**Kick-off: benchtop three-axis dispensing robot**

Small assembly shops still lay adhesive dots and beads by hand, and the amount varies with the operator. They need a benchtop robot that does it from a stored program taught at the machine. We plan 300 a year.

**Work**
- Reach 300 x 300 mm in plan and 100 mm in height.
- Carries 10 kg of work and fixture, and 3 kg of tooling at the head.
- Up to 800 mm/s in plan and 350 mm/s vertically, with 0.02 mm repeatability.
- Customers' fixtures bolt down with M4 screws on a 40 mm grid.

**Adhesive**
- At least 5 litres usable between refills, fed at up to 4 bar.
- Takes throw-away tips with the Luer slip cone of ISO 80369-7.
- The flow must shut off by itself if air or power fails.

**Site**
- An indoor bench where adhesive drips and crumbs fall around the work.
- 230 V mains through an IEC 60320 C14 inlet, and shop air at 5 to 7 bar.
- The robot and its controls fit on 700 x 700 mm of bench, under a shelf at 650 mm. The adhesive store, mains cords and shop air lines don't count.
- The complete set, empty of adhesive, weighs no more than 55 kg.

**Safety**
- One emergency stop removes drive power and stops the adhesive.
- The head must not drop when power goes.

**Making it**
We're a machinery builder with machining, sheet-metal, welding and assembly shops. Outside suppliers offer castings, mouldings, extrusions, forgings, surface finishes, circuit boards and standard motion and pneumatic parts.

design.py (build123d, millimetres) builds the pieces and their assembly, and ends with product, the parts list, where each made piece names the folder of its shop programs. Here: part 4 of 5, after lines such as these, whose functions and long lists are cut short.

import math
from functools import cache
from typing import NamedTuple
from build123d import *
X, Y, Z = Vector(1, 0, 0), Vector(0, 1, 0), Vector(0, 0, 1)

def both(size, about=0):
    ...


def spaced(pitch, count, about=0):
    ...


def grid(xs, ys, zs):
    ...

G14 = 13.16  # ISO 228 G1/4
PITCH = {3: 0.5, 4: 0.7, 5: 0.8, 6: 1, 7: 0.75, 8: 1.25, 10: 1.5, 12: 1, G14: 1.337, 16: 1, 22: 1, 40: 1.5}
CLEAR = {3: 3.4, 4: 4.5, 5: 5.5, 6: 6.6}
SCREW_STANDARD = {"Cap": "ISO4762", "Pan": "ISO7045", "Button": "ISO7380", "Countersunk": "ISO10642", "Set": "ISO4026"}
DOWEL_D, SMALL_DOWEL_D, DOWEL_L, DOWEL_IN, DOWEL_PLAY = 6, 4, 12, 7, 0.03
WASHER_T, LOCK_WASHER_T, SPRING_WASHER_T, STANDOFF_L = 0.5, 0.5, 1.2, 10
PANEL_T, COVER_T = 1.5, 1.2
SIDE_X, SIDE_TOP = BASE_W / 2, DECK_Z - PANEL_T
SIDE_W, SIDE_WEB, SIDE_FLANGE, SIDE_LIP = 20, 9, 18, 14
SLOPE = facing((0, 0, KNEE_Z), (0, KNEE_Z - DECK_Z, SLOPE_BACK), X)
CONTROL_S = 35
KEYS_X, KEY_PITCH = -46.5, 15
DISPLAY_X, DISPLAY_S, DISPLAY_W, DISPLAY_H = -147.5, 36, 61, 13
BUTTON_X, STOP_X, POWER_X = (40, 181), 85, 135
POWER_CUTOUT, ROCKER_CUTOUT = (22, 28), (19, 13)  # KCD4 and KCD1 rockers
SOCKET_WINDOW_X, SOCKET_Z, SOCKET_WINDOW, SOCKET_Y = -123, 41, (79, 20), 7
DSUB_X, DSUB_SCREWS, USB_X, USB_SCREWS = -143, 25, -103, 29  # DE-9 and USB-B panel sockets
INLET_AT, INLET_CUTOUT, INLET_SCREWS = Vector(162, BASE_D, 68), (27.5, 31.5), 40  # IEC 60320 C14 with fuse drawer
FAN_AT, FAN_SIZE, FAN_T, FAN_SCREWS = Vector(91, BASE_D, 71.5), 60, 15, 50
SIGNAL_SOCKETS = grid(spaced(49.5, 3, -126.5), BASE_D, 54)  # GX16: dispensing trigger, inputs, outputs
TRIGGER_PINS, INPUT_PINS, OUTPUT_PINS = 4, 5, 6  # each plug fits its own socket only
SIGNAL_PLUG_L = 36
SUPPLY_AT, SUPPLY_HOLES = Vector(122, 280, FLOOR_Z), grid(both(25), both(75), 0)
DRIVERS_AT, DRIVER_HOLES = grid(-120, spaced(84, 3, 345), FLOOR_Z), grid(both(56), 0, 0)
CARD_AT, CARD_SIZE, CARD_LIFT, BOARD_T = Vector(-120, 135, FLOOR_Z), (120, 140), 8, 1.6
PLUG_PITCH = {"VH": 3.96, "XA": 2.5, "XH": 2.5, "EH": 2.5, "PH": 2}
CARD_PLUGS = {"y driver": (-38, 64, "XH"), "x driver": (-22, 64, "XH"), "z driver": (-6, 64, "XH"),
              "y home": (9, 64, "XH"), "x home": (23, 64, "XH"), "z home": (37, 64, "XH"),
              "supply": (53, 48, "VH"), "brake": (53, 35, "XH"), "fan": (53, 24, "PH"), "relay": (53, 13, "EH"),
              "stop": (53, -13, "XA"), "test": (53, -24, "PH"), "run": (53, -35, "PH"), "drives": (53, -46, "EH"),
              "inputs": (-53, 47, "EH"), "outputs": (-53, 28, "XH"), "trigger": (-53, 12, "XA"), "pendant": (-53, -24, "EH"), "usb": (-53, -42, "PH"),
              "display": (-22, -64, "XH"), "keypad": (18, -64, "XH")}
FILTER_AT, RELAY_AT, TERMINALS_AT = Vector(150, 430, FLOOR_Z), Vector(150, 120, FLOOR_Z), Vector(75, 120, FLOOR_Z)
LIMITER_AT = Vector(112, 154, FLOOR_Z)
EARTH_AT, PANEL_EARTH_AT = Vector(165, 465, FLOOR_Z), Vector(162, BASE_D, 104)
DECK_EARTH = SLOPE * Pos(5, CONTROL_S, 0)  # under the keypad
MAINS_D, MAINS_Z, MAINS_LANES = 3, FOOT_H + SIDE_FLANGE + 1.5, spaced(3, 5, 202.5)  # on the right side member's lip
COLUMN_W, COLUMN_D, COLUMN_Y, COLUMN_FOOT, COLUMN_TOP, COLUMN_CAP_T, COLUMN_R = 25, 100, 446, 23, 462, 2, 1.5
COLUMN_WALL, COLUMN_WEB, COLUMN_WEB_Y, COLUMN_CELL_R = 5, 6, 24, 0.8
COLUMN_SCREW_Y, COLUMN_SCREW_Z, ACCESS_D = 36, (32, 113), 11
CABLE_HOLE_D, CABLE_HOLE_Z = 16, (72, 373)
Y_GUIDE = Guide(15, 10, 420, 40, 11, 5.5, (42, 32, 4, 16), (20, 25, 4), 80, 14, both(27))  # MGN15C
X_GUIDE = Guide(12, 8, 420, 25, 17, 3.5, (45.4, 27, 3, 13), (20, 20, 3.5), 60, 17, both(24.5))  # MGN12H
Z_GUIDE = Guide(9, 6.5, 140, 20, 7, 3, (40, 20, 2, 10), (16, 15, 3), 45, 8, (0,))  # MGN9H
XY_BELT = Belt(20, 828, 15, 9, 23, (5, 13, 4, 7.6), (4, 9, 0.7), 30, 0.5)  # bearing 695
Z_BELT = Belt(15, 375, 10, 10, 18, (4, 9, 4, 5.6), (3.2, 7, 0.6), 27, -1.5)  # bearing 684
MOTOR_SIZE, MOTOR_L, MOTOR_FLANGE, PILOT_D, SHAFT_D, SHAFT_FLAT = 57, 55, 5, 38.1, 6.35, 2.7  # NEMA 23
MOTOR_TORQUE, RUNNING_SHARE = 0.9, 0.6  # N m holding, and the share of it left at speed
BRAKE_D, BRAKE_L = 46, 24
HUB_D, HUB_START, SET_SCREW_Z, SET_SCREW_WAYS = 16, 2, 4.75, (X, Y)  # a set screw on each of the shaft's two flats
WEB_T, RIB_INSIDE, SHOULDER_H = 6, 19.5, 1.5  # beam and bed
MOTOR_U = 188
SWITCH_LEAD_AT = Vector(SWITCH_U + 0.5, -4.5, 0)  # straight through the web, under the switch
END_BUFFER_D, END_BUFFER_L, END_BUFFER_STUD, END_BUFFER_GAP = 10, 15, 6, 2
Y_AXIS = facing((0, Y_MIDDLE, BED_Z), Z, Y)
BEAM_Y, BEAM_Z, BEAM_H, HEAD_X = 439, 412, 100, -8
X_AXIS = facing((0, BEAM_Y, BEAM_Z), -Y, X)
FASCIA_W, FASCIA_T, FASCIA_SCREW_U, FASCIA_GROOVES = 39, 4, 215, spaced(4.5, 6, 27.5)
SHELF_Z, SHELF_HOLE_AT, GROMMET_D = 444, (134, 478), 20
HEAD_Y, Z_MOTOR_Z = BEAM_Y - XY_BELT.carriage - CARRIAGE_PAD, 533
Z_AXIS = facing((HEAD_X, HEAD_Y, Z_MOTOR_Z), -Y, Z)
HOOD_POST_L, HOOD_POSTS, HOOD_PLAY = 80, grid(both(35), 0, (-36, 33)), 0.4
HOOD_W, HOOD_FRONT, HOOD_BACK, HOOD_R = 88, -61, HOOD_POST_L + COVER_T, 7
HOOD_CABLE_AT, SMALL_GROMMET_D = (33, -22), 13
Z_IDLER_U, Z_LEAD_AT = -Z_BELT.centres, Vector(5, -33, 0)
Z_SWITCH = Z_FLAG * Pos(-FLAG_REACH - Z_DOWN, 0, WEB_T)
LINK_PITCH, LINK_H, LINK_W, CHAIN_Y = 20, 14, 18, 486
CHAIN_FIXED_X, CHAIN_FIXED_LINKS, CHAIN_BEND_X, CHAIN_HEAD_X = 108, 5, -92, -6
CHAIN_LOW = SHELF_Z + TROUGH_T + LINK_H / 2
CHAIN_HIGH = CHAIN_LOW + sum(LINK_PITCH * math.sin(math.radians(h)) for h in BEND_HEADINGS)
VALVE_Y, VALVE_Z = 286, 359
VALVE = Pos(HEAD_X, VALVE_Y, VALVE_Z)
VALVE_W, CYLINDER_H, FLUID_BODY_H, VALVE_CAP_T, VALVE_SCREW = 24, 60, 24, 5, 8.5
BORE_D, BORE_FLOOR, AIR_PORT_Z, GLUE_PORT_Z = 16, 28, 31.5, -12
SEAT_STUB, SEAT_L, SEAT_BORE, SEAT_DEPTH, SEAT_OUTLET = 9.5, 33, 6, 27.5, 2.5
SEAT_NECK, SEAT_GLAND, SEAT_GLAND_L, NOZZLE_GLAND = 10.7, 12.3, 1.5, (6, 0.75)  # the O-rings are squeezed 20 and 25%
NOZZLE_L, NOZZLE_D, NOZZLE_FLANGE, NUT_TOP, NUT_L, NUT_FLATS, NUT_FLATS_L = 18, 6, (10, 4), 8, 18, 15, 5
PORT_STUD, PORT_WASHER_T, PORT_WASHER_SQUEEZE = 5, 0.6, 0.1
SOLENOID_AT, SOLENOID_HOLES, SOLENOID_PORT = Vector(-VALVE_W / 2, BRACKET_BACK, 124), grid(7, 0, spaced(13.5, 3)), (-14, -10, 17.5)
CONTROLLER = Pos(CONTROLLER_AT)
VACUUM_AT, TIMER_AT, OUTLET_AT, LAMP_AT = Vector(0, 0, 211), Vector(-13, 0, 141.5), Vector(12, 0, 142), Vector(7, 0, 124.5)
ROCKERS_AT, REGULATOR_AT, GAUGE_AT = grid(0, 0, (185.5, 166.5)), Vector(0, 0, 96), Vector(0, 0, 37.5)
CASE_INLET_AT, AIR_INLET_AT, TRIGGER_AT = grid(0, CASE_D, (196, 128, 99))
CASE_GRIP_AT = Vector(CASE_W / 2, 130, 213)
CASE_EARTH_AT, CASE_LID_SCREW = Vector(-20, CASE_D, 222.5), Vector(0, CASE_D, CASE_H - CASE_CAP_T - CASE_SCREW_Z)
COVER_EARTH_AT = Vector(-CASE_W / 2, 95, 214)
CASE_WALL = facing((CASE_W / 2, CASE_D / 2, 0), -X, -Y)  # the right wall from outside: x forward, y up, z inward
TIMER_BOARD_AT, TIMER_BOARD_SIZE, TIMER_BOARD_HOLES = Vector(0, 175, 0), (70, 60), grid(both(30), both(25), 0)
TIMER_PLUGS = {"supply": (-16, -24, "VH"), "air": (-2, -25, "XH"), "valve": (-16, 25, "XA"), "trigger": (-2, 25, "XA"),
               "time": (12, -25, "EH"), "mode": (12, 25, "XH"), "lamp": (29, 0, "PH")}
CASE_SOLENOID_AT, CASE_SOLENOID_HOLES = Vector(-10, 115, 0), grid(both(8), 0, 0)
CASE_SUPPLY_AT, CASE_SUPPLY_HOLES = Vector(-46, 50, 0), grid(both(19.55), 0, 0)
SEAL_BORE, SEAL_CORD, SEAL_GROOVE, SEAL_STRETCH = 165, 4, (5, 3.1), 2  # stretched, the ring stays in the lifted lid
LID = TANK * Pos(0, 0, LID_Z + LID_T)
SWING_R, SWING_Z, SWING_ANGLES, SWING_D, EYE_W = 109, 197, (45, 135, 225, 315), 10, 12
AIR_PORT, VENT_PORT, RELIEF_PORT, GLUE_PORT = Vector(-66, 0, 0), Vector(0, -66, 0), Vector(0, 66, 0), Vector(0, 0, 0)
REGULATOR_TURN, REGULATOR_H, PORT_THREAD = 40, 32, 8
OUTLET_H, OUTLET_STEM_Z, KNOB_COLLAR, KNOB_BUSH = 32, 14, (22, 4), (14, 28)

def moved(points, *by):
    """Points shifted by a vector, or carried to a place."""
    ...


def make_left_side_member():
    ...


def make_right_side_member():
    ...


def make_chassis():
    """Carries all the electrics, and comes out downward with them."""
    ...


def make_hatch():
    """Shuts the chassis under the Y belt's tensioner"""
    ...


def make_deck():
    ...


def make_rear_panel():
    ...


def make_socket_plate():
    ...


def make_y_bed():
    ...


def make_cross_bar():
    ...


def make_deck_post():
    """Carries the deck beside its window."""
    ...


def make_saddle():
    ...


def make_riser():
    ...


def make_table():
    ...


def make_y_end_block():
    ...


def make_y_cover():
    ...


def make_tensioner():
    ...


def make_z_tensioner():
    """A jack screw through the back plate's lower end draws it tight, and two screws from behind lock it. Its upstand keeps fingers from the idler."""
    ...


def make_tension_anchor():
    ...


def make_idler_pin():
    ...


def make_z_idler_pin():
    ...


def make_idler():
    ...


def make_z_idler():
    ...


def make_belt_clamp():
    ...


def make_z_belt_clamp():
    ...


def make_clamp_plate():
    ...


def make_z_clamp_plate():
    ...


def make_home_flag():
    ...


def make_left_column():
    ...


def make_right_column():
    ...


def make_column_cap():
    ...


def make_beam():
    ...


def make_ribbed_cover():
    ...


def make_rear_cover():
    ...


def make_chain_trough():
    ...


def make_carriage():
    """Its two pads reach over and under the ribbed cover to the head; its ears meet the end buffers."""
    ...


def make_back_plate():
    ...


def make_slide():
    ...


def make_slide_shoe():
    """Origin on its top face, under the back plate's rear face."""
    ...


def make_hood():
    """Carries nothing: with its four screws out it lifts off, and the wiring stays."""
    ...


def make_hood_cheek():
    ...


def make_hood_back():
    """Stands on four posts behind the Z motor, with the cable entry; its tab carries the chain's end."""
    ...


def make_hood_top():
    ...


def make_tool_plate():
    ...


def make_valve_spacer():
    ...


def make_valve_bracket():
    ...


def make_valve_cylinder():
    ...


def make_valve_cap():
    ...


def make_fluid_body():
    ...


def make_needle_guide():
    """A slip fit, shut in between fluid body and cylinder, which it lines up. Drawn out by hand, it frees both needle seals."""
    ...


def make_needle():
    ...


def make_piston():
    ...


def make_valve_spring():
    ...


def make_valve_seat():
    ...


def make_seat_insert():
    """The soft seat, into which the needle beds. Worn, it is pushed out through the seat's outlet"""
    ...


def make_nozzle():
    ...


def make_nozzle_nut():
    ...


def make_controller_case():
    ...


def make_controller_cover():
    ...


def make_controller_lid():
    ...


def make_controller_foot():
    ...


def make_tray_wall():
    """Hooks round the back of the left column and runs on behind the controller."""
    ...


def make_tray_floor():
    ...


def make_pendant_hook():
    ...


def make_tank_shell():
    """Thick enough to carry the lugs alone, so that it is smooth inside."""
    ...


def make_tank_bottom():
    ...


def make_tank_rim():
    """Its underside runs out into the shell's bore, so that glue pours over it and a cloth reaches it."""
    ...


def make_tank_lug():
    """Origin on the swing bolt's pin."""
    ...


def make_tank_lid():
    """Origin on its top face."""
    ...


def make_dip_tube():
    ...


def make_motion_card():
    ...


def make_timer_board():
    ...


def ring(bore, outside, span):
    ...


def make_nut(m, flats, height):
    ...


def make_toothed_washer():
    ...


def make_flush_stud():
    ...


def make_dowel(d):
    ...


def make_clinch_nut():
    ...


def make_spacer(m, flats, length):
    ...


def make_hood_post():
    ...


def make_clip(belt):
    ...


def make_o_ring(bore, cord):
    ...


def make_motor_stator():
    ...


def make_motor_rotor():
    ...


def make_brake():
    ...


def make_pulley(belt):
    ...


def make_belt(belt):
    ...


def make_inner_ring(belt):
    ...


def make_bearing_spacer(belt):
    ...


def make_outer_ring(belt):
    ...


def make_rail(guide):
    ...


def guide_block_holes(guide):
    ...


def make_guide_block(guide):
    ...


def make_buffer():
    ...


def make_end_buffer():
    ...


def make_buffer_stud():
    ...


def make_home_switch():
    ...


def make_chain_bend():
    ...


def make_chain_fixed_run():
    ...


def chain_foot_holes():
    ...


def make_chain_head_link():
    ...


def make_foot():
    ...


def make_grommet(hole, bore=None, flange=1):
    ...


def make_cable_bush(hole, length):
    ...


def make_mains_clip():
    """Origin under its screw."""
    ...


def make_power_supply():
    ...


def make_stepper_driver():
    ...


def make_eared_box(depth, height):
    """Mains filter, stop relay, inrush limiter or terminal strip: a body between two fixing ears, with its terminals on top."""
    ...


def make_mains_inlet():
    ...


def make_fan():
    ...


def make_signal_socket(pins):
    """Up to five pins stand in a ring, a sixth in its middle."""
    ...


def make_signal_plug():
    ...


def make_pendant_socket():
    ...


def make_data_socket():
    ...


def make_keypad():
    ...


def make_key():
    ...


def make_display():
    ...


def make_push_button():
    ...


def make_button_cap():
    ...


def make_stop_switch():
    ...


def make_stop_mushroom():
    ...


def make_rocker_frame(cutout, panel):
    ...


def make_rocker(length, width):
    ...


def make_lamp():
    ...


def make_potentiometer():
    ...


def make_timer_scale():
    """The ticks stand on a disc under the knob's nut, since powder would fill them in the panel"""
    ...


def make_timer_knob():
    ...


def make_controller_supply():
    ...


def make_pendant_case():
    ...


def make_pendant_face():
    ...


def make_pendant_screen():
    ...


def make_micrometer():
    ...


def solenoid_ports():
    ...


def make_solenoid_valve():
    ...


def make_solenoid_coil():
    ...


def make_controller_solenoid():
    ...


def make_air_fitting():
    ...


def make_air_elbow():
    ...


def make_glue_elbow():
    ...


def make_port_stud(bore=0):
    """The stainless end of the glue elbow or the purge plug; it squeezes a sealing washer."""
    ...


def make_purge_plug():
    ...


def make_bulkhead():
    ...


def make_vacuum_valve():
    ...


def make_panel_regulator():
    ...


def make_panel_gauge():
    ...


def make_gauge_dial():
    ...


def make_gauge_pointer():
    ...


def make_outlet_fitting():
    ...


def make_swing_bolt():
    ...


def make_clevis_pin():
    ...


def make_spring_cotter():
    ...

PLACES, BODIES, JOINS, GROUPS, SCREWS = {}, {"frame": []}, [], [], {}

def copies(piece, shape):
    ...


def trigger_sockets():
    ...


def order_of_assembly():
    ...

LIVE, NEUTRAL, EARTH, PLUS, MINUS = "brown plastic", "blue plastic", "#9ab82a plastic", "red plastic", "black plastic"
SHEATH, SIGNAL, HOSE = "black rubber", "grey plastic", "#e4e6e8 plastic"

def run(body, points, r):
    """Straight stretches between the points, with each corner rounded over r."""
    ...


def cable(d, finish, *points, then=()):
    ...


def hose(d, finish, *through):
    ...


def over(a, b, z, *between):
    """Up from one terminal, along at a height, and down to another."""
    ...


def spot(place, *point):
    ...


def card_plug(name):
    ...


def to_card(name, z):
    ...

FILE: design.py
def timer_plug(name):
    return spot(CASE_WALL * Pos(TIMER_BOARD_AT), *TIMER_PLUGS[name][:2], STANDOFF_L + BOARD_T)


def tab(unit_at, height, k, row):
    return unit_at + Vector(spaced(10, 4)[k], 8 * row, height + 4)


def supply_screw(k):
    return SUPPLY_AT + Vector(spaced(9.5, 9)[k], 100, 18)


def driver_plug(k, x):
    return DRIVERS_AT[k] + Vector(x, 31.5, 24)


def mains_wiring():
    """Sheathed single cores, clipped in a lane of their own along the right side member, under and apart from all that carries 24 V or less."""
    def lane(k, front, back):
        return grid(MAINS_LANES[k], (front, back), MAINS_Z)

    wires = []
    for k, (finish, side) in enumerate(((LIVE, 1), (NEUTRAL, -1))):
        pin, inlet, outlet = INLET_AT + Vector(7 * side, -26, 2), tab(FILTER_AT, 28, 3 - k, 1), tab(FILTER_AT, 28, 3 - k, -1)
        feed, load = ([spot(SLOPE, POWER_X + 5 * side, CONTROL_S + s, depth) for depth in (-24, -36 - s / 2)] for s in (7, -7))
        feed_y, load_y = 64 + 4 * k, 56 + 4 * k
        wires += [cable(MAINS_D, finish, pin, pin - Y * 10, (pin.X + 10, 472 - 4 * k, 48), *lane(2 - k, feed_y, 470 - 4 * k)[::-1], (feed[0].X, feed_y, MAINS_Z), *feed[::-1]),
                  cable(MAINS_D, finish, *load, (load[0].X, load_y, MAINS_Z), *lane(4 - k, load_y, 452 + 4 * k), (190, 448 + 4 * k, 60),
                        (180, inlet.Y + 6 * k, 70), inlet + Z * 10, inlet),
                  cable(MAINS_D, finish, *over(outlet, supply_screw(8 - k), 70))]
    return wires


def earth_wiring():
    pin, lug = INLET_AT + Vector(0, -26, 6), EARTH_AT + Vector(-4.8, 0, 1)
    panel_lug = PANEL_EARTH_AT - Vector(0, PANEL_T + 1, 4.8)
    return [cable(2.4, EARTH, pin, (lug.X, lug.Y - 3, pin.Z), lug), cable(2.4, EARTH, panel_lug, (lug.X - 8, lug.Y - 3, panel_lug.Z - 12), lug),
            cable(2.4, EARTH, *[spot(DECK_EARTH, 4.8, 0, -depth) for depth in (PANEL_T + 1, 18)], (45, 50, MAINS_Z), (110, 72, MAINS_Z),
                  *grid(MAINS_LANES[0], (72, lug.Y - 4), MAINS_Z), (178, lug.Y - 4, MAINS_Z), lug + X * 9.6),
            cable(2.4, EARTH, lug, lug + Vector(-20, 0, 8), (122, 455, 62), (122, 400, 62), supply_screw(6) + Z * 16, supply_screw(6)),
            cable(2.4, EARTH, *over(supply_screw(4), supply_screw(6), 56))]


def power_wiring():
    wires = [cable(3, PLUS, *over(supply_screw(0), tab(LIMITER_AT, 18, 0, 1), 72)),
             cable(3, PLUS, *over(tab(LIMITER_AT, 18, 3, -1), tab(RELAY_AT, 28, 1, 1), 72)),
             cable(3, PLUS, *over(tab(RELAY_AT, 28, 0, -1), tab(TERMINALS_AT, 14, 3, -1), 72)),
             cable(3, MINUS, *over(supply_screw(3), tab(TERMINALS_AT, 14, 3, 1), 66, (88, 190))),
             cable(4, SHEATH, *over(supply_screw(1), card_plug("supply"), 78, (40, 200)))]
    return wires + [cable(4, SHEATH, *over(tab(TERMINALS_AT, 14, k, 1), driver_plug(k, 42), 68 + 5 * k, (58 + 5 * k, 185), (-58 - 5 * k, 260))) for k in range(3)]


def signal_wiring():
    wires = [cable(3, SIGNAL, *over(card_plug(f"{axis} driver"), driver_plug(k, -38 + 16 * k), 72)) for k, axis in enumerate("yxz")]
    wires.append(cable(3, SIGNAL, *over(card_plug("relay"), tab(RELAY_AT, 28, 3, 1), 80, (-40, 160), (120, 160))))
    wires.append(cable(3, SIGNAL, *over(card_plug("drives"), tab(TERMINALS_AT, 14, 0, -1), 57, (-40, 70), (40, 70))))
    for name, middle, apart, depth, z in (("stop", STOP_X, 5, 41, 70), ("test", BUTTON_X[0], 4, 29, 66), ("run", BUTTON_X[1], 4, 29, 76)):
        for finish, x, pin in zip((PLUS, MINUS), both(apart, middle), both(PLUG_PITCH[CARD_PLUGS[name][2]] / 2)):
            lead = [spot(SLOPE, x, CONTROL_S, -depth - more) for more in (0, 12)]
            wires.append(cable(1.6, finish, *lead, (x, 72 + pin, z), (-45 + pin, 72 + pin, z), *moved(to_card(name, z), 0, pin, 0)))
    for name, x, depth in (("keypad", KEYS_X, 0), ("display", DISPLAY_X, STANDOFF_L + BOARD_T)):  # flat cables
        wires.append(cable(1, SIGNAL, *[spot(SLOPE, x, CONTROL_S, -depth - more) for more in (0, 12)], *to_card(name, 70)))
    for name, x, depth, z in (("pendant", DSUB_X, 6, 62), ("usb", USB_X, 22, 56)):
        back = Vector(x, SOCKET_Y + COVER_T + depth, SOCKET_Z)
        wires.append(cable(3, SIGNAL, back, back + Y * 14, (x - 10, 66, z), *to_card(name, z)))
    for k, name in enumerate(("trigger", "inputs", "outputs")):
        back, x = SIGNAL_SOCKETS[k] - Y * 14, -197 + 5 * k
        wires.append(cable(4, SIGNAL, back, back - Y * (14 + 5 * k), (x, back.Y - 14 - 5 * k, back.Z), (x, card_plug(name).Y, back.Z), *to_card(name, back.Z)))
    fan = FAN_AT + Vector(-FAN_SIZE / 2, -10, 2)
    return wires + [cable(3, SHEATH, fan, fan - X * 15, (56, 470, fan.Z), (56, 215, fan.Z), (-58, 200, fan.Z), *to_card("fan", fan.Z))]


def switch_lead(frame):
    """From a home switch's underside through the web; it never crosses the belt."""
    return moved([SWITCH_LEAD_AT + Z * w for w in (WEB_T, -18)], frame)


def up_the_column(across, deep):
    """High over the mains filter, then through the right side member and column into the rear cover, each in its own lane."""
    y, x, (low, high) = COLUMN_Y + COLUMN_SCREW_Y + across, SIDE_X + 15 + deep, CABLE_HOLE_Z
    return [(70, 405 + across, 80 - deep), (100, 418 + across, 100 - deep), (186 - across, 445, 100 - deep), (186 - across, y, 92 - deep), (190 - across, y, low - deep),
            (x, y, low - deep), (x, y, high + deep), (165, y, high + deep)]


def through_the_chain(across, inward=0):
    """Out of the shelf, round the chain's bend and into the hood, tied to both end links. Gives the fixed points and the moving ones."""
    y, (x, z) = CHAIN_Y + across, (HEAD_X + HOOD_CABLE_AT[0] + across, Z_MOTOR_Z + HOOD_CABLE_AT[1] - inward)
    low, high, turn = CHAIN_LOW + inward, CHAIN_HIGH - inward, CHAIN_BEND_X - LINK_PITCH / 2
    fixed = [*grid(SHELF_HOLE_AT[0] + 2 + inward, SHELF_HOLE_AT[1] + across, (385, SHELF_Z + 16 + inward)), (CHAIN_FIXED_X - 4, y, low + 1), (CHAIN_FIXED_X - 100, y, low)]
    moving = [["chain bend", Vector(turn, y, low), -X], ["chain bend", Vector(turn - 24 + inward, y, (low + high) / 2), Z], ["chain bend", Vector(turn, y, high), X]]
    return fixed, moving, [(CHAIN_HEAD_X - 4, y, high), (CHAIN_HEAD_X + 4, y, high), (x - 13, y + 2, z + 1), (x, y + 2, z), (x, HEAD_Y + HOOD_BACK - 16, z)]


def axis_wiring():
    socket = MOTOR_U - MOTOR_SIZE / 2 - 5, 0, 7 - MOTOR_L
    y_socket, x_socket, z_socket = spot(Y_AXIS, *socket), spot(X_AXIS, *socket), spot(Z_AXIS * Pos(-MOTOR_U, 0, 0), *socket)
    wires = [cable(5, SHEATH, y_socket, y_socket - Y * 6, (0, 404, 60), (0, 370, 66), driver_plug(0, 20) + Z * 34, driver_plug(0, 20)),
             cable(2.5, SIGNAL, *switch_lead(Y_AXIS), (-40, 104, 80), (-78, 150, 80), *to_card("y home", 80))]
    wires.append(cable(4.5, SHEATH, driver_plug(1, 20), driver_plug(1, 20) + Z * 28, (-80, 388, 80), (30, 392, 80), *up_the_column(-3.5, 0),
                       (138, x_socket.Y + 3, 376), (138, x_socket.Y + 3, x_socket.Z), x_socket))
    wires.append(cable(2.5, SIGNAL, *to_card("x home", 82)[::-1], (46, 230, 82), (46, 396, 82), *up_the_column(0.3, -2.7),
                       (120, 468, 372), (-120, 462, 390), *switch_lead(X_AXIS)[::-1]))
    for k, (across, inward) in zip((-1, 0, 1), ((-1, -1), (-3, 0), (-1, 1))):  # three high-flex cores: the chain's radius is 13 of their diameters
        (fixed, moving, into_hood), plug, pin = through_the_chain(across, inward), driver_plug(2, 20 + 5 * k), z_socket + X * 4 * k
        wires.append(cable(1.8, SHEATH, plug, plug + Z * (28 - 2 * k), (-45, 414, 80 - 2 * k), *up_the_column(3.5, 2 * k), *fixed,
                           then=moving + run("head", [*into_hood, z_socket + Vector(33 + across, 2 * k, 8), z_socket + Vector(24, 2 * k, -8), pin - Z * 8, pin], 7)))
    to_switch = [spot(Z_AXIS, Z_LEAD_AT + step) for step in (Z * -20, Z * 15)] + [spot(Z_AXIS * Z_SWITCH, -11, 0, 1.5)]
    to_brake = [spot(Z_AXIS, 0, -v, -MOTOR_L - 8) for v in (37, BRAKE_D / 2)]
    for name, z, deep, inward, lead in (("z home", 79, 0, 1.4, to_switch), ("brake", 76, 2.7, -1.4, to_brake)):
        fixed, moving, into_hood = through_the_chain(2.8, inward)
        wires.append(cable(2.5, SIGNAL, *to_card(name, z)[::-1], (46, 226, z), (46, 396, z), *up_the_column(0.3, deep), *fixed,
                           then=moving + run("head", into_hood + lead, 8)))
    y = CHAIN_Y
    return wires + [hose(LINK_H, MINUS, ("chain bend", (CHAIN_BEND_X, y, CHAIN_LOW), X), ("frame", (CHAIN_FIXED_X - CHAIN_FIXED_LINKS * LINK_PITCH, y, CHAIN_LOW), X)),
                    hose(LINK_H, MINUS, ("head", (CHAIN_HEAD_X, y, CHAIN_HIGH), -X), ("chain bend", (CHAIN_BEND_X, y, CHAIN_HIGH), -X))]


def controller_wiring():
    def inside(d, finish, *points):
        return cable(d, finish, *moved(points, CONTROLLER))

    def to_board(name, x):
        plug = timer_plug(name)
        return [(x, plug.Y, plug.Z), plug]

    def pair(at, apart, depths, name, x, shift=0):
        return [inside(1.4, finish, *[at + Vector(side, depth, 0) for depth in depths], *moved(to_board(name, x), (Z if name == "lamp" else Y) * pin))
                for finish, side, pin in zip((PLUS, MINUS), both(apart), both(PLUG_PITCH[TIMER_PLUGS[name][2]] / 2, shift))]

    def to_supply(k):
        screw = spot(CASE_WALL * Pos(CASE_SUPPLY_AT), -26, spaced(9, 5)[k], 16 + COVER_T)
        return [screw - X * (18 + 2 * k), screw]

    solenoid, (mains, mode) = CASE_WALL * Pos(CASE_SOLENOID_AT + Z * (13 + COVER_T)), ROCKERS_AT
    live, neutral, earth = (CASE_INLET_AT + Vector(x, -26, z) for x, z in ((2, 7), (2, -7), (6, 0)))
    bond, cover = CASE_EARTH_AT - Vector(0, COVER_T + 1, 4.8), COVER_EARTH_AT + Vector(COVER_T + 1, 0, -4.8)
    feed = ((REGULATOR_AT + Vector(7, 43, -6), Y), ((8, 58, 82), (0.2, 1, -1.5)), ((11, 73, 74), (0.2, 1, 0)), (spot(solenoid, 0, -23, 0), Z))
    return [inside(MAINS_D, LIVE, live, live - Y * 10, (-17, 116, 196), (-17, 48, 192), mains + Vector(-5, 34, 3), mains + Vector(-5, 24, 3)),
            inside(MAINS_D, LIVE, mains + Vector(-5, 24, -3), mains + Vector(-5, 34, -3), (-20, 48, 180), (-20, 140, 150), (-20, 154, 90), *to_supply(4)),
            inside(MAINS_D, NEUTRAL, neutral, neutral - Y * 9, (-16, 126, 178), (-20, 146, 150), (-23, 156, 90), (-23, 152, 59), to_supply(3)[1]),
            inside(2, EARTH, earth, earth - Y * 8, (9, 136, 218), bond - Y * 12, bond),
            inside(2, EARTH, bond, bond + Vector(-2, -8, -8), (-24, 150, 120), (-24, 146, 50), to_supply(2)[1]),
            # The cover's earth lead has a loop, so that the cover can be laid aside
            inside(2, EARTH, bond, bond + Vector(0, -20, -4), (-24, 128, 150), (-24, 95, 150), cover + Vector(6, 0, -10), cover),
            inside(3, SHEATH, *to_supply(0)[::-1], (-8, 96, 60), *to_board("supply", -6)),
            inside(3, SIGNAL, TRIGGER_AT - Y * 14, TRIGGER_AT - Y * 26, (4, 114, 140), (2, 104, 165), *to_board("trigger", 0)),
            *pair(TIMER_AT, 2.5, (10, 36), "time", -6), *pair(LAMP_AT, 1.25, (6, 30), "lamp", 2),
            *[wire for pole in (-1, 1) for wire in pair(mode + Z * 3 * pole, 5, (24, 46), "mode", 2 + 2 * pole, pole * PLUG_PITCH[TIMER_PLUGS["mode"][2]])],
            inside(3, SHEATH, spot(solenoid, -28, 0, 10), spot(solenoid, -28, 0, 20), *to_board("air", -6)),
            inside(6, HOSE, AIR_INLET_AT - Y * 20, AIR_INLET_AT - Y * 32, (-14, 100, 112), (-8, 62, 90), REGULATOR_AT + Vector(-8, 43, -6)),
            # The solenoid's feed hangs in a bow, so that it rises into the port without a kink
            hose(6, HOSE, *[("frame", spot(CONTROLLER, at), way) for at, way in feed]),
            inside(4, HOSE, REGULATOR_AT + Vector(0, 34, -15), (0, 34, 68), (0, 56, 56), GAUGE_AT + Y * 52, GAUGE_AT + Y * 36),
            inside(4, HOSE, REGULATOR_AT + Vector(-4, 38, 14.5), (-4, 38, 125), (-20, 44, 150), (-12, 46, 211), VACUUM_AT + Y * 31),
            inside(4, HOSE, spot(solenoid, 0, 0, 15), spot(solenoid, 0, 0, 29), VACUUM_AT + Vector(-22, 30, -50), VACUUM_AT + Vector(-22, 22, 0), VACUUM_AT + Vector(-8.5, 22, 0)),
            inside(6, HOSE, spot(solenoid, 27, 0, 0), spot(solenoid, 40, 0, 0), OUTLET_AT + Y * 33, OUTLET_AT + Y * 20)]


def outside_lines():
    """Glue hose, air tubes and the solenoid's lead lie loose; their bows and loops pay out what the far corners of the travel ask."""
    low, high = moved(solenoid_ports(), VALVE * Pos(SOLENOID_AT))
    elbow_x, grip = VALVE_W / 2 + 9.5, spot(CONTROLLER, CASE_GRIP_AT)
    plug = spot(CONTROLLER, timer_plug("valve"))
    return [hose(6, HOSE, ("slide", spot(VALVE, elbow_x, 0, GLUE_PORT_Z + 11), Z), ("slide", (60, 245, 436), (0.9, -0.7, 0.7)),
                 ("frame", (297, 120, 469), (1, 0, -0.12)), ("frame", (419, 195, 390), (0.4, 0.75, -0.9)), ("frame", spot(LID, GLUE_PORT + Z * 20), -Z)),
            hose(6, HOSE, ("slide", low - Z * 14, -Z), ("slide", spot(VALVE, -elbow_x, 0, AIR_PORT_Z + 11), -Z)),
            hose(6, HOSE, ("frame", spot(CONTROLLER, OUTLET_AT - Y * 20), -Y), ("frame", (-285, 335, 340), -Z), ("frame", (-266, 362, 282), (0.5, 0.8, -0.3)),
                 ("frame", (-253.5, 405, 273), Y), ("frame", (-253.5, 475, 350), Z), ("frame", (-253.5, 480, 452), Z), ("frame", (-230, 482, 472), X),
                 ("frame", (-190, 464, 459), (1, -0.3, 0.1)), ("head", (-60, 420, 500), (0.1, -1, 0.3)), ("slide", (-54, 325, 541), (0.4, -1, 0)), ("slide", high + Z * 14, -Z)),
            hose(5, HOSE, ("frame", plug, -X), ("frame", plug + Vector(-14, 8, 12), (0.2, 1, 0.8)), ("frame", grip - X * 4, X), ("frame", grip + X * 5, X),
                 ("frame", (-240, 526, 430), -Z), ("frame", (-232, 518, 372), (0.6, -0.8, 0)), ("frame", (-226, 503, 440), Z), ("frame", (-222, 488, 482), (0.4, -1, 0.3)),
                 ("frame", (-198, 446, 488), (0.6, -0.7, 0.2)), ("head", (-112, 355, 533), (0.6, -0.7, -0.25)), ("slide", (-98, 305, 499), (0, -0.6, -0.8)),
                 ("slide", spot(VALVE * Pos(SOLENOID_AT), -59, -10, 10), X))]


def trigger_lead():
    """A patch lead between the two rear sockets; unplugged, the controller lifts out of its tray"""
    start, end = (at + Y * SIGNAL_PLUG_L for at in trigger_sockets())
    return hose(5, SHEATH, ("frame", start, Y), ("frame", (-225, 600, 45), -X), ("frame", (-270, 610, 90), (-0.4, 0, 1)), ("frame", (end.X, end.Y + 28, 280), Z),
                ("frame", end, -Y))


def cables():
    return mains_wiring() + earth_wiring() + power_wiring() + signal_wiring() + axis_wiring() + controller_wiring() + outside_lines() + [trigger_lead()]


# ======== List of pieces
ALU, PROFILE, SHEET_ALU, STEEL = "aluminium 6061-T6", "aluminium 6063-T6", "aluminium 5052-H32", "steel DC01"
ANODISED, WHITE, BLACK, ORANGE = "aluminium", "#f1f1ef paint", "#141416 paint", "#b5501c anodised aluminium"
MOTOR = "three-phase stepper motor NEMA 23, 0.9 N m, 24 V 3.5 A"
Z_MOTOR = MOTOR + ", with spring-applied brake 24 V 1 N m"
CHAIN, GAUGE, KEYPAD, TEACH = "drag chain 10 x 12, R25, end links with cable ties", "pressure gauge 40 mm, 0 to 7 bar", "membrane keypad, 16 keys", "teach pendant RS-232, 5 V"
TANK_GAUGE = "pressure gauge 40 mm with rear stem, 0 to 6 bar"
BUTTON, STOP, POWER = "push button 16 mm, 24 V 1 A", "emergency stop button 22 mm, normally closed, 24 V 3 A", "rocker switch KCD4, two-pole, 250 V 16 A"
ROCKER, SOLENOID, FITTING, VENT = "rocker switch KCD1, two-pole, 250 V 6 A", "3/2 solenoid valve M5, 24 V 4 W", "push-in fitting M5 x 6", "ball valve G1/4"
END_BUFFER, STAR_KNOB = "stud buffer 10 x 15, M4 x 6, polyurethane 90 Shore A", "star knob 60 with collared steel bush M10"
GLUE_ELBOW, PURGE_PLUG = "fluid elbow M5 x 6 with stainless stud", "thumb plug M5 with stainless stud"
OUTLET = "bulkhead ball valve G1/4, 6 mm compression at both ends"


def bought(name, finish, grams, material=None, threads=(), **more):
    return {"bought": name, "finish": finish, "grams": grams, **({"material": material} if material else {}),
            **({"threads": list(threads)} if threads else {}), **more}


def thread(male, d, points, way, length, pitch=None):
    return [{"male": male, "d": d, "pitch": pitch or PITCH[d], "from": Vector(p), "to": Vector(p) + way * length} for p in points]


def stud(d, start, end):
    return thread(True, d, [(0, 0, start)], Z, end - start)


def port(d, start, end):
    return thread(False, d, [(0, 0, start)], Z, end - start)


def made_pieces():
    kinds = {
        (PROFILE, ANODISED): "Left side member, Right side member, Y bed, Y end block, Left column, Right column, Beam, Ribbed cover, Chain trough",
        (ALU, ANODISED): "Deck post, Saddle, Riser, Table, Tensioner, Z tensioner, Tension anchor, Idler, Z idler, Belt clamp, Z belt clamp, Carriage, Back plate, "
                         "Slide, Slide shoe, Tool plate, Valve spacer, Valve bracket, Valve cap, Tank lid",
        (SHEET_ALU, ANODISED): "Chassis, Y cover, Column cap",
        (STEEL, WHITE): "Deck, Rear panel, Socket plate, Rear cover, Hood, Hood cheek, Hood back, Hood top, Tray wall, Tray floor",
        (STEEL, BLACK): "Controller case, Controller cover",
        (STEEL, "zinc steel"): "Clamp plate, Z clamp plate, Home flag, Hatch",
        (ALU, ORANGE): "Valve cylinder",
        ("ABS V0", "black plastic"): "Controller lid, Controller foot",  # flame-retardant: they close a housing with mains terminals
        ("acetal (POM)", "white plastic"): "Seat insert",
        ("mild steel S235", "zinc steel"): "Cross bar",
        ("steel C45", "blackened steel"): "Idler pin, Z idler pin",
        ("stainless steel 303", "stainless steel"): "Fluid body, Valve seat, Nozzle, Nozzle nut, Pendant hook",
        ("stainless steel 304", "chrome"): "Tank shell, Tank bottom, Tank rim, Tank lug",
        ("stainless steel 304", "stainless steel"): "Dip tube, Valve spring",
        ("stainless steel 420", "stainless steel"): "Needle",
        ("brass C360", "brass"): "Needle guide, Piston",
        ("FR4", "green plastic"): "Motion card, Timer board"}
    pieces = {name: {"folder": name.lower().replace(" ", "_"), "material": material, "finish": finish}
              for (material, finish), names in kinds.items() for name in names.split(", ")}
    planned = {"Valve seat": stud(12, SEAT_GLAND_L, SEAT_STUB) + stud(12, -25, -SEAT_L), "Nozzle nut": port(12, NUT_TOP, -2),
               "Fluid body": port(12, SEAT_GLAND_L - FLUID_BODY_H, SEAT_STUB + 1 - FLUID_BODY_H), "Pendant hook": stud(5, -3, -11)}
    for name, threads in planned.items():
        pieces[name]["threads"] = threads
    return pieces


def bought_pieces():
    pieces = {name: {"bought": f"{SCREW_STANDARD[kind]} M{m}x{length}", **({} if kind in ("Cap", "Set") else {"finish": "stainless steel"})}
              for name, (kind, m, length) in SCREWS.items()}
    for letter, guide, series, rail_grams, block_grams in (("X", X_GUIDE, "MGN12H", 273, 54), ("Y", Y_GUIDE, "MGN15C", 445, 59), ("Z", Z_GUIDE, "MGN9H", 53, 26)):
        name = f"linear guide {series} x {guide.length}"
        pieces[f"{letter} rail"] = bought(name, "steel", rail_grams, "bearing steel 100Cr6")
        pieces[f"{letter} guide block"] = bought(name, "steel", block_grams, "bearing steel 100Cr6", thread(False, 3, guide_block_holes(guide), -Z, guide.block_holes[2]))
    standard = {"Dowel": "ISO2338 6x12", "Nut M3": "ISO4032 M3", "Nut M4": "ISO4032 M4", "Nut M5": "ISO4032 M5", "Washer M3": "ISO7089 M3",
                "Small dowel": "ISO2338 4x12", "Clinch nut": "CLINCH M3", "Standoff": "STANDOFF M3x10", "Idler clip": "DIN6799 4", "Z idler clip": "DIN6799 3.2", "Lamp": "LED 3",
                "Bearing inner ring": "BEARING 695", "Bearing outer ring": "BEARING 695",
                "Z bearing inner ring": "BEARING 684", "Z bearing outer ring": "BEARING 684"}
    seals = {"Needle seal": "3x1.5", "Piston seal": "12.5x2", "Seat seal": "10.5x1", "Nozzle seal": "4x1", "Lid seal": f"{SEAL_BORE}x{SEAL_CORD}"}
    set_screws = [hole for way in SET_SCREW_WAYS for hole in thread(False, 3, [way * SHAFT_D / 2 + Z * SET_SCREW_Z], way, 4.8)]
    pieces |= {piece: {"bought": f"ORING {size}", "material": "rubber FKM"} for piece, size in seals.items()}
    return pieces | {piece: {"bought": name} for piece, name in standard.items()} | {
        "Motor stator": bought(MOTOR, BLACK, 560, "steel"), "Motor rotor": bought(MOTOR, "steel", 170, "steel"),
        "Z motor stator": bought(Z_MOTOR, BLACK, 560, "steel"), "Z motor rotor": bought(Z_MOTOR, "steel", 170, "steel"),
        "Brake": bought(Z_MOTOR, "zinc steel", 220, "steel"),
        "Pulley": bought("timing pulley HTD 3M, 20 teeth, 15 wide", ANODISED, 13, ALU, set_screws),
        "Z pulley": bought("timing pulley HTD 3M, 15 teeth, 10 wide", ANODISED, 7, ALU, set_screws),
        "Belt": bought("timing belt HTD 828-3M-15", "black rubber", 30, "rubber CR"),
        "Z belt": bought("timing belt HTD 375-3M-10", "black rubber", 9, "rubber CR"),
        "Bearing spacer": bought("bearing spacer 5 x 7.5 x 10", "steel", 2, "steel"), "Z bearing spacer": bought("bearing spacer 4 x 5.5 x 5", "steel", 0.4, "steel"),
        "Buffer": bought("rubber buffer 12 x 8 with steel washer", "black rubber", 1, "rubber NBR"),
        "End buffer": bought(END_BUFFER, "black rubber", 0.9, "rubber PU"), "Buffer stud": bought(END_BUFFER, "zinc steel", 1.1, "steel", stud(4, 0, -END_BUFFER_STUD)),
        "Foot": bought("rubber foot 31 x 20 with steel washer", "black rubber", 17, "rubber NR"),
        "Shelf grommet": bought("grommet for a 20 mm hole", "black rubber", 1, "rubber EPDM"),
        "Small grommet": bought("grommet for a 13 mm hole", "black rubber", 0.5, "rubber EPDM"),
        "Home switch": bought("slotted optical switch, 5 mm slot, NPN, 24 V", "black plastic", 3),
        "Chain fixed run": bought(CHAIN, "black plastic", 14, "PA6"), "Chain bend": bought(CHAIN, "black plastic", 14, "PA6"),
        "Chain head link": bought(CHAIN, "black plastic", 4, "PA6", thread(False, 3, chain_foot_holes(), Z, 7.5)),
        "Cover post": bought("hexagon spacer M4 x 33, male and female", "zinc steel", 11, "steel", stud(4, 0, -6) + port(4, FASCIA_W - WEB_T, FASCIA_W - WEB_T - 7)),
        "Hood post": bought("hexagon spacer M4 x 80, female at both ends", ANODISED, 8, ALU, port(4, 0, 12) + port(4, HOOD_POST_L, HOOD_POST_L - 12)),
        "Card spacer": bought("hexagon spacer M3 x 8, male and female", "brass", 1.5, "brass", stud(3, 0, -6) + port(3, CARD_LIFT, 1)),
        "Power supply": bought("switching power supply LRS-200-24, 110/230 V to 24 V 8.8 A", ANODISED, 660, ALU, thread(False, 4, SUPPLY_HOLES, Z, 6)),
        "Stepper driver": bought("three-phase stepper driver 3DM580, 24 V, 8 A peak", BLACK, 280),
        "Mains filter": bought("mains filter 250 V 6 A", "zinc steel", 110),
        "Stop relay": bought("power relay, coil 24 V, contact 30 A", "black plastic", 70),
        "Inrush limiter": bought("inrush current limiter, NTC 0.7 ohm, 24 V 11 A", "black plastic", 25),
        "Mains clip": bought("flat cable clamp 15 x 3, for an M3 screw", "white plastic", 0.7, "PA6"),
        "Terminal strip": bought("terminal strip, 24 V 20 A", "black plastic", 35),
        "Earth lug": bought("earth ring terminal M4", "brass", 0.5, "brass"),
        "Toothed washer": bought("toothed lock washer DIN 6797 A 4.3", "zinc steel", 0.1, "spring steel"),
        "Earth stud": {"bought": "STUD M4x10", "finish": WHITE}, "Cover earth stud": {"bought": "STUD M4x10", "finish": BLACK},
        "Hood stud": {"bought": "STUD M4x10", "finish": WHITE},
        "Long cable bush": bought("cable bush 16 x 14", "black plastic", 0.7, "PA6"), "Short cable bush": bought("cable bush 16 x 5", "black plastic", 0.4, "PA6"),
        "Lead bush": bought("cable bush 6.6 x 8", "black plastic", 0.2, "PA6"),
        "Mains inlet": bought("mains inlet IEC 60320 C14 with fuse T4A, 250 V", "black plastic", 18),
        "Fan": bought("fan 60 x 15, 24 V 2 W", "black plastic", 35),
        "Trigger socket": bought(f"panel socket GX16, {TRIGGER_PINS} pins", "chrome", 12, "zinc", stud(16, 7, -9)),
        "Signal socket": bought(f"panel socket GX16, {INPUT_PINS} pins", "chrome", 12, "zinc", stud(16, 7, -9)),
        "Output socket": bought(f"panel socket GX16, {OUTPUT_PINS} pins", "chrome", 12, "zinc", stud(16, 7, -9)),
        "Signal plug": bought(f"cable plug GX16, {TRIGGER_PINS} pins, with cord grip", "chrome", 16, "zinc", port(16, 2.5, 7)),
        "Cord grip": bought("strain relief grommet for a 5 mm cord in a 13 mm hole", "black rubber", 1, "rubber EPDM"),
        "Lock washer M3": bought("serrated safety washer S3", "blackened steel", 0.05, "spring steel"),
        "Spring washer M4": bought("lock washer DIN 7980 M4", "zinc steel", 0.2, "spring steel"),
        "Pendant socket": bought("D-sub socket DE-9", "dark grey plastic", 8, threads=thread(False, 3, grid(both(DSUB_SCREWS / 2), 0, 0), -Z, 6)),
        "Data socket": bought("panel socket USB-B", "black plastic", 10, threads=thread(False, 3, grid(both(USB_SCREWS / 2), 0, 0), -Z, 6)),
        "Keypad": bought(KEYPAD, "#121014 plastic", 14, "PET"), "Function key": bought(KEYPAD, "#e6e6ea plastic", 0.1, "PET"),
        "Jog key": bought(KEYPAD, "#35333b plastic", 0.1, "PET"),
        "Display": bought("LCD module 1602, 5 V", "#3f9b3c plastic", 32),
        "Push button": bought(BUTTON, "black plastic", 8, threads=stud(16, 0, -12)), "Button cap": bought(BUTTON, "#0b7a45 plastic", 1),
        "Stop switch": bought(STOP, "chrome", 28, threads=stud(22, 0, -14)), "Stop mushroom": bought(STOP, "#96101e plastic", 7),
        "Stop legend": bought("legend disc 40 x 22", "#f0b84a plastic", 1),
        "Power switch": bought(POWER, "black plastic", 12, "PA6"), "Power rocker": bought(POWER, "#b41e28 plastic", 2),
        "Controller switch": bought(ROCKER, "#1c1a26 plastic", 4, "PA6"), "Mains rocker": bought(ROCKER, "#dc1435 plastic", 1),
        "Mode rocker": bought(ROCKER, "#1eaaa5 plastic", 1),
        "Panel nut M7": bought("panel nut M7 x 0.75", "zinc steel", 1, "steel", port(7, 0, 2)),
        "Panel nut M12": bought("panel nut M12 x 1", "chrome", 2, "brass", port(12, 0, 3)),
        "Panel nut M16": bought("panel nut M16 x 1", "chrome", 3, "brass", port(16, 0, 3)),
        "Panel nut M22": bought("ring nut M22 x 1", "black plastic", 2, "PA6", port(22, 0, 5)),
        "Gauge ring": bought("ring nut M40 x 1.5", "black plastic", 3, "PA6", port(40, 0, 6)),
        "Potentiometer": bought("potentiometer 500k, 16 mm", "zinc steel", 7, "steel", stud(7, 0, 5)),
        "Timer knob": bought("push-on knob 15 mm", "black plastic", 2, "ABS"), "Timer scale": bought("scale disc 25 mm, 300 degrees", BLACK, 0.6, ALU),
        "Controller supply": bought("switching power supply RS-15-24, 230 V to 24 V 0.6 A", ANODISED, 130, ALU, thread(False, 3, CASE_SUPPLY_HOLES, Z, 6)),
        "Controller solenoid": bought("3/2 solenoid valve with push-in ports, 24 V 3 W", ANODISED, 70, ALU, thread(False, 3, CASE_SOLENOID_HOLES, Z, 6)),
        "Vacuum valve": bought("vacuum ejector with throttle, M12", "chrome", 45, "brass", stud(12, 0, 7)),
        "Panel regulator": bought("panel air regulator, 0 to 7 bar", "black plastic", 90, threads=stud(22, 0, 8)),
        "Bulkhead": bought("bulkhead air coupling M12 x 6", "chrome", 22, "brass", stud(12, 0, -9)),
        "Panel gauge": bought(GAUGE, "chrome", 60, "steel", stud(40, 0, -10)), "Tank gauge": bought(TANK_GAUGE, BLACK, 55, "steel", stud(10, -23, -30)),
        "Panel gauge dial": bought(GAUGE, "white paint", 2), "Panel gauge pointer": bought(GAUGE, BLACK, 0.1),
        "Tank gauge dial": bought(TANK_GAUGE, "white paint", 2), "Tank gauge pointer": bought(TANK_GAUGE, BLACK, 0.1),
        "Pendant case": bought(TEACH, "#d9d9dc plastic", 330, "ABS"), "Pendant face": bought(TEACH, "#8d9098 plastic", 8),
        "Pendant screen": bought(TEACH, "#222426 plastic", 3), "Pendant number key": bought(TEACH, "#e6e6ea plastic", 0.1),
        "Pendant jog key": bought(TEACH, "#45474d plastic", 0.1), "Pendant mode key": bought(TEACH, "#86c8e6 plastic", 0.1),
        "Micrometer": bought("micrometer head 0 to 6.5, stem M7 x 0.75", "stainless steel", 28, "stainless steel 303", stud(7, 0, -VALVE_CAP_T)),
        "Solenoid valve": bought(SOLENOID, ANODISED, 75, ALU, thread(False, 5, solenoid_ports()[:1], Z, 5) + thread(False, 5, solenoid_ports()[1:], -Z, 5)),
        "Solenoid coil": bought(SOLENOID, "#262626 plastic", 35),
        "Air fitting": bought(FITTING, "brass", 5, "brass", stud(5, 0, -3.5)), "Fitting collet": bought(FITTING, "#2a3fa0 plastic", 0.2),
        "Air elbow": bought("push-in elbow M5 x 6", "chrome", 7, "brass", stud(5, 0, -3.5)),
        "Glue elbow": bought(GLUE_ELBOW, "white plastic", 1.5, "PP"),
        "Elbow stud": bought(GLUE_ELBOW, "stainless steel", 2, "stainless steel 316", stud(5, 0, -PORT_STUD)),
        "Purge plug": bought(PURGE_PLUG, "white plastic", 2, "PP"),
        "Plug stud": bought(PURGE_PLUG, "stainless steel", 2, "stainless steel 316", stud(5, 0, -PORT_STUD)),
        "Port washer": bought("sealing washer 5 x 8 x 0.6", "black rubber", 0.03, "rubber FKM"),
        "Tank regulator": bought("air regulator G1/4, 0 to 4 bar", BLACK, 170, "zinc", stud(G14, 0, -PORT_THREAD) + port(G14, REGULATOR_H + 19, REGULATOR_H + 9)
                                 + thread(False, 10, [(0, -19, REGULATOR_H)], Y, 9)),
        "Air plug": bought("quick coupling plug G1/4", "chrome", 25, "steel", stud(G14, 0, -PORT_THREAD)),
        "Vent valve": bought(VENT, "brass", 60, "brass", stud(G14, 0, -PORT_THREAD) + port(10, 40, 32)), "Vent handle": bought(VENT, "#1c2030 plastic", 3),
        "Silencer": bought("sintered bronze silencer", "#e0b48c paint", 10, "brass", stud(10, 0, -6)),
        "Relief valve": bought("safety relief valve G1/4, 4.5 bar", "brass", 40, "brass", stud(G14, 0, -PORT_THREAD)),
        "Outlet fitting": bought(OUTLET, "stainless steel", 52, "stainless steel 316", stud(G14, 0, -PORT_THREAD)), "Outlet handle": bought(OUTLET, "#1c2030 plastic", 3),
        "Swing bolt": bought("eye bolt DIN 444 M10 x 90", "stainless steel", 72, "stainless steel 304", stud(SWING_D, 55, 90)),
        "Clevis pin": bought("clevis pin ISO 2341 B 10 x 28", "stainless steel", 20, "stainless steel 304"),
        "Spring cotter": bought("spring cotter clip 1.6", "stainless steel", 1, "stainless spring steel 301", flexible=True),
        "Star knob": bought(STAR_KNOB, "#0e0e10 plastic", 60, "bakelite"),
        "Knob bush": bought(STAR_KNOB, "chrome", 24, "steel", port(SWING_D, 0, KNOB_BUSH[1]))}


# ======== Motion
def axis_joints(name, frame, belt, motor_u, carrier, rider, ends):
    plane = Plane(frame)
    return [{"name": name, "type": "slide", "on": carrier, "moves": rider, "at": plane.origin + plane.z_dir * belt.carriage, "axis": plane.x_dir, "range": ends},
            *[{"name": f"{name} {wheel}", "type": "hinge", "on": carrier, "moves": f"{name} {wheel}", "at": plane.origin + plane.x_dir * u, "axis": plane.z_dir}
              for wheel, u in (("rotor", motor_u), ("idler", motor_u - belt.centres))]]


def axis_couples(name, belt, pulley, wheel, clamp, loop):
    return [{"follows": f"{name} rotor", "drive": name, "ratio": -360 / belt.lead, "between": [pulley, clamp], "belt": loop},
            {"follows": f"{name} idler", "drive": f"{name} rotor", "between": [wheel, pulley], "belt": loop}]

def axis_drive(name, belt, stator, rotor, speed, **more):
    pull = MOTOR_TORQUE * 2000 * math.pi / belt.lead
    return {"joint": name, "by": [stator, rotor], "rated": round(RUNNING_SHARE * pull), "peak": round(pull), "speed": speed, **more}


def on_needle(z):
    return [HEAD_X, VALVE_Y, VALVE_Z + z]


if __name__ == "__main__":
    order = order_of_assembly()
    assembly = Compound(children=[
        *copies("Left side member", make_left_side_member()),  # Left side member
        *copies("Cross bar", make_cross_bar()),  # Cross bar
        *copies("Right side member", make_right_side_member()),  # Right side member
        *copies("Deck post", make_deck_post()),  # Deck post
        *copies("Y bed", make_y_bed()),  # Y bed
        *copies("Tensioner", make_tensioner()),  # Tensioner
        *copies("Idler pin", make_idler_pin()),  # Idler pin
        *copies("Tension anchor", make_tension_anchor()),  # Tension anchor
        *copies("Idler", make_idler()),  # Idler
        *copies("Belt clamp", make_belt_clamp()),  # Belt clamp
        *copies("Clamp plate", make_clamp_plate()),  # Clamp plate
        *copies("Home flag", make_home_flag()),  # Home flag
        *copies("Chassis", make_chassis()),  # Chassis
        *copies("Hatch", make_hatch()),  # Hatch
        *copies("Motion card", make_motion_card()),  # Motion card
        *copies("Socket plate", make_socket_plate()),  # Socket plate
        *copies("Rear panel", make_rear_panel()),  # Rear panel
        *copies("Deck", make_deck()),  # Deck
        *copies("Y end block", make_y_end_block()),  # Y end block
        *copies("Saddle", make_saddle()),  # Saddle
        *copies("Riser", make_riser()),  # Riser
        *copies("Y cover", make_y_cover()),  # Y cover
        *copies("Table", make_table()),  # Table
        *copies("Left column", make_left_column()),  # Left column
        *copies("Beam", make_beam()),  # Beam
        *copies("Carriage", make_carriage()),  # Carriage
        *copies("Ribbed cover", make_ribbed_cover()),  # Ribbed cover
        *copies("Column cap", make_column_cap()),  # Column cap
        *copies("Right column", make_right_column()),  # Right column
        *copies("Pendant hook", make_pendant_hook()),  # Pendant hook
        *copies("Back plate", make_back_plate()),  # Back plate
        *copies("Z tensioner", make_z_tensioner()),  # Z tensioner
        *copies("Z idler pin", make_z_idler_pin()),  # Z idler pin
        *copies("Z idler", make_z_idler()),  # Z idler
        *copies("Z belt clamp", make_z_belt_clamp()),  # Z belt clamp
        *copies("Z clamp plate", make_z_clamp_plate()),  # Z clamp plate
        *copies("Slide", make_slide()),  # Slide
        *copies("Slide shoe", make_slide_shoe()),  # Slide shoe
        *copies("Rear cover", make_rear_cover()),  # Rear cover
        *copies("Chain trough", make_chain_trough()),  # Chain trough
        *copies("Hood", make_hood()),  # Hood
        *copies("Hood cheek", make_hood_cheek()),  # Hood cheek
        *copies("Hood back", make_hood_back()),  # Hood back
        *copies("Hood top", make_hood_top()),  # Hood top
        *copies("Fluid body", make_fluid_body()),  # Fluid body
        *copies("Needle guide", make_needle_guide()),  # Needle guide
        *copies("Valve cylinder", make_valve_cylinder()),  # Valve cylinder
        *copies("Valve seat", make_valve_seat()),  # Valve seat
        *copies("Seat insert", make_seat_insert()),  # Seat insert
        *copies("Nozzle", make_nozzle()),  # Nozzle
        *copies("Nozzle nut", make_nozzle_nut()),  # Nozzle nut
        *copies("Needle", make_needle()),  # Needle
        *copies("Piston", make_piston()),  # Piston
        *copies("Valve spring", make_valve_spring()),  # Valve spring
        *copies("Valve cap", make_valve_cap()),  # Valve cap
        *copies("Valve bracket", make_valve_bracket()),  # Valve bracket
        *copies("Valve spacer", make_valve_spacer()),  # Valve spacer
        *copies("Tool plate", make_tool_plate()),  # Tool plate
        *copies("Tray wall", make_tray_wall()),  # Tray wall
        *copies("Tray floor", make_tray_floor()),  # Tray floor
        *copies("Controller case", make_controller_case()),  # Controller case
        *copies("Timer board", make_timer_board()),  # Timer board
        *copies("Controller foot", make_controller_foot()),  # Controller foot
        *copies("Controller lid", make_controller_lid()),  # Controller lid
        *copies("Controller cover", make_controller_cover()),  # Controller cover
        *copies("Tank shell", make_tank_shell()),  # Tank shell
        *copies("Tank bottom", make_tank_bottom()),  # Tank bottom
        *copies("Tank rim", make_tank_rim()),  # Tank rim
        *copies("Tank lug", make_tank_lug()),  # Tank lug
        *copies("Tank lid", make_tank_lid()),  # Tank lid
        *copies("Dip tube", make_dip_tube()),  # Dip tube
        *copies("Long cable bush", make_cable_bush(CABLE_HOLE_D, SIDE_WEB + COLUMN_WALL)),  # Long cable bush
        *copies("Mains clip", make_mains_clip()),  # Mains clip
        *copies("Home switch", make_home_switch()),  # Home switch
        *copies("Bearing outer ring", make_outer_ring(XY_BELT)),  # Bearing outer ring
        *copies("Bearing inner ring", make_inner_ring(XY_BELT)),  # Bearing inner ring
        *copies("Bearing spacer", make_bearing_spacer(XY_BELT)),  # Bearing spacer
        *copies("Idler clip", make_clip(XY_BELT)),  # Idler clip
        *copies("Motor stator", make_motor_stator()),  # Motor stator
        *copies("Motor rotor", make_motor_rotor()),  # Motor rotor
        *copies("Pulley", make_pulley(XY_BELT)),  # Pulley
        *copies("Belt", make_belt(XY_BELT)),  # Belt
        *copies("Y rail", make_rail(Y_GUIDE)),  # Y rail
        *copies("Y guide block", make_guide_block(Y_GUIDE)),  # Y guide block
        *copies("Buffer", make_buffer()),  # Buffer
        *copies("End buffer", make_end_buffer()),  # End buffer
        *copies("Buffer stud", make_buffer_stud()),  # Buffer stud
        *copies("Power supply", make_power_supply()),  # Power supply
        *copies("Spring washer M4", ring(4.1, 7, (0, SPRING_WASHER_T))),  # Spring washer M4
        *copies("Stepper driver", make_stepper_driver()),  # Stepper driver
        *copies("Mains filter", make_eared_box(40, 28)),  # Mains filter
        *copies("Stop relay", make_eared_box(32, 28)),  # Stop relay
        *copies("Inrush limiter", make_eared_box(22, 18)),  # Inrush limiter
        *copies("Terminal strip", make_eared_box(26, 14)),  # Terminal strip
        *copies("Earth lug", ring(4.3, 10, (0, 1))),  # Earth lug
        *copies("Toothed washer", make_toothed_washer()),  # Toothed washer
        *copies("Card spacer", make_spacer(3, 5.5, CARD_LIFT)),  # Card spacer
        *copies("Pendant socket", make_pendant_socket()),  # Pendant socket
        *copies("Data socket", make_data_socket()),  # Data socket
        *copies("Foot", make_foot()),  # Foot
        *copies("Earth stud", make_flush_stud()),  # Earth stud
        *copies("Cover earth stud", make_flush_stud()),  # Cover earth stud
        *copies("Hood stud", make_flush_stud()),  # Hood stud
        *copies("Hood post", make_hood_post()),  # Hood post
        *copies("Nut M4", make_nut(4, 7, 3.2)),  # Nut M4
        *copies("Mains inlet", make_mains_inlet()),  # Mains inlet
        *copies("Nut M3", make_nut(3, 5.5, 2.4)),  # Nut M3
        *copies("Fan", make_fan()),  # Fan
        *copies("Trigger socket", make_signal_socket(TRIGGER_PINS)),  # Trigger socket
        *copies("Signal socket", make_signal_socket(INPUT_PINS)),  # Signal socket
        *copies("Output socket", make_signal_socket(OUTPUT_PINS)),  # Output socket
        *copies("Signal plug", make_signal_plug()),  # Signal plug
        *copies("Panel nut M16", make_nut(16, 19, 3)),  # Panel nut M16
        *copies("Standoff", ring(3, 4.2, (0, STANDOFF_L))),  # Standoff
        *copies("Display", make_display()),  # Display
        *copies("Keypad", make_keypad()),  # Keypad
        *copies("Function key", make_key()),  # Function key
        *copies("Jog key", make_key()),  # Jog key
        *copies("Push button", make_push_button()),  # Push button
        *copies("Button cap", make_button_cap()),  # Button cap
        *copies("Stop legend", ring(22.2, 40, (0, 1))),  # Stop legend
        *copies("Stop switch", make_stop_switch()),  # Stop switch
        *copies("Stop mushroom", make_stop_mushroom()),  # Stop mushroom
        *copies("Panel nut M22", ring(22, 30, (0, 5))),  # Panel nut M22
        *copies("Power switch", make_rocker_frame(POWER_CUTOUT, PANEL_T)),  # Power switch
        *copies("Power rocker", make_rocker(23, 17)),  # Power rocker
        *copies("Lock washer M3", ring(3.2, 5.5, (0, LOCK_WASHER_T))),  # Lock washer M3
        *copies("Washer M3", ring(3.2, 7, (0, WASHER_T))),  # Washer M3
        *copies("Dowel", make_dowel(DOWEL_D)),  # Dowel
        *copies("Small dowel", make_dowel(SMALL_DOWEL_D)),  # Small dowel
        *copies("X rail", make_rail(X_GUIDE)),  # X rail
        *copies("X guide block", make_guide_block(X_GUIDE)),  # X guide block
        *copies("Cover post", make_spacer(4, 7, FASCIA_W - WEB_T)),  # Cover post
        *copies("Nut M5", make_nut(5, 8, 4.7)),  # Nut M5
        *copies("Short cable bush", make_cable_bush(CABLE_HOLE_D, COLUMN_WALL)),  # Short cable bush
        *copies("Lead bush", make_cable_bush(CLEAR[6], Z_GUIDE.seat)),  # Lead bush
        *copies("Z bearing outer ring", make_outer_ring(Z_BELT)),  # Z bearing outer ring
        *copies("Z bearing inner ring", make_inner_ring(Z_BELT)),  # Z bearing inner ring
        *copies("Z bearing spacer", make_bearing_spacer(Z_BELT)),  # Z bearing spacer
        *copies("Z idler clip", make_clip(Z_BELT)),  # Z idler clip
        *copies("Z motor stator", make_motor_stator()),  # Z motor stator
        *copies("Z motor rotor", make_motor_rotor()),  # Z motor rotor
        *copies("Brake", make_brake()),  # Brake
        *copies("Z pulley", make_pulley(Z_BELT)),  # Z pulley
        *copies("Z belt", make_belt(Z_BELT)),  # Z belt
        *copies("Z rail", make_rail(Z_GUIDE)),  # Z rail
        *copies("Z guide block", make_guide_block(Z_GUIDE)),  # Z guide block
        *copies("Clinch nut", make_clinch_nut()),  # Clinch nut
        *copies("Shelf grommet", make_grommet(GROMMET_D)),  # Shelf grommet
        *copies("Chain fixed run", make_chain_fixed_run()),  # Chain fixed run
        *copies("Small grommet", make_grommet(SMALL_GROMMET_D)),  # Small grommet
        *copies("Chain head link", make_chain_head_link()),  # Chain head link
        *copies("Chain bend", make_chain_bend()),  # Chain bend
        *copies("Needle seal", make_o_ring(3, 1.5)),  # Needle seal
        *copies("Seat seal", make_o_ring(10.5, 1)),  # Seat seal
        *copies("Nozzle seal", make_o_ring(4, 1)),  # Nozzle seal
        *copies("Piston seal", make_o_ring(12.5, 2)),  # Piston seal
        *copies("Micrometer", make_micrometer()),  # Micrometer
        *copies("Solenoid valve", make_solenoid_valve()),  # Solenoid valve
        *copies("Solenoid coil", make_solenoid_coil()),  # Solenoid coil
        *copies("Air fitting", make_air_fitting()),  # Air fitting
        *copies("Fitting collet", ring(6, 10, (12, 14))),  # Fitting collet
        *copies("Air elbow", make_air_elbow()),  # Air elbow
        *copies("Glue elbow", make_glue_elbow()),  # Glue elbow
        *copies("Purge plug", make_purge_plug()),  # Purge plug
        *copies("Elbow stud", make_port_stud(2.5)),  # Elbow stud
        *copies("Plug stud", make_port_stud()),  # Plug stud
        *copies("Port washer", ring(5.1, 8, (0, PORT_WASHER_T))),  # Port washer
        *copies("Cord grip", make_grommet(SMALL_GROMMET_D, 5, 4)),  # Cord grip
        *copies("Lamp", make_lamp()),  # Lamp
        *copies("Vacuum valve", make_vacuum_valve()),  # Vacuum valve
        *copies("Panel nut M12", make_nut(12, 15, 3)),  # Panel nut M12
        *copies("Potentiometer", make_potentiometer()),  # Potentiometer
        *copies("Panel nut M7", make_nut(7, 10, 2)),  # Panel nut M7
        *copies("Panel regulator", make_panel_regulator()),  # Panel regulator
        *copies("Timer knob", make_timer_knob()),  # Timer knob
        *copies("Timer scale", make_timer_scale()),  # Timer scale
        *copies("Bulkhead", make_bulkhead()),  # Bulkhead
        *copies("Panel gauge", make_panel_gauge()),  # Panel gauge
        *copies("Panel gauge dial", make_gauge_dial()),  # Panel gauge dial
        *copies("Panel gauge pointer", make_gauge_pointer()),  # Panel gauge pointer
        *copies("Gauge ring", ring(40, 45, (0, 6))),  # Gauge ring
        *copies("Controller switch", make_rocker_frame(ROCKER_CUTOUT, COVER_T)),  # Controller switch
        *copies("Mains rocker", make_rocker(18, 8)),  # Mains rocker
        *copies("Mode rocker", make_rocker(18, 8)),  # Mode rocker
        *copies("Controller solenoid", make_controller_solenoid()),  # Controller solenoid
        *copies("Controller supply", make_controller_supply()),  # Controller supply
        *copies("Pendant case", make_pendant_case()),  # Pendant case
        *copies("Pendant face", make_pendant_face()),  # Pendant face
        *copies("Pendant screen", make_pendant_screen()),  # Pendant screen
        *copies("Pendant mode key", make_key()),  # Pendant mode key
        *copies("Pendant jog key", make_key()),  # Pendant jog key
        *copies("Pendant number key", make_key()),  # Pendant number key
        *copies("Swing bolt", make_swing_bolt()),  # Swing bolt
        *copies("Clevis pin", make_clevis_pin()),  # Clevis pin
        *copies("Spring cotter", make_spring_cotter()),  # Spring cotter
        *copies("Lid seal", make_o_ring(SEAL_BORE, SEAL_CORD)),  # Lid seal
        *copies("Outlet fitting", make_outlet_fitting()),  # Outlet fitting
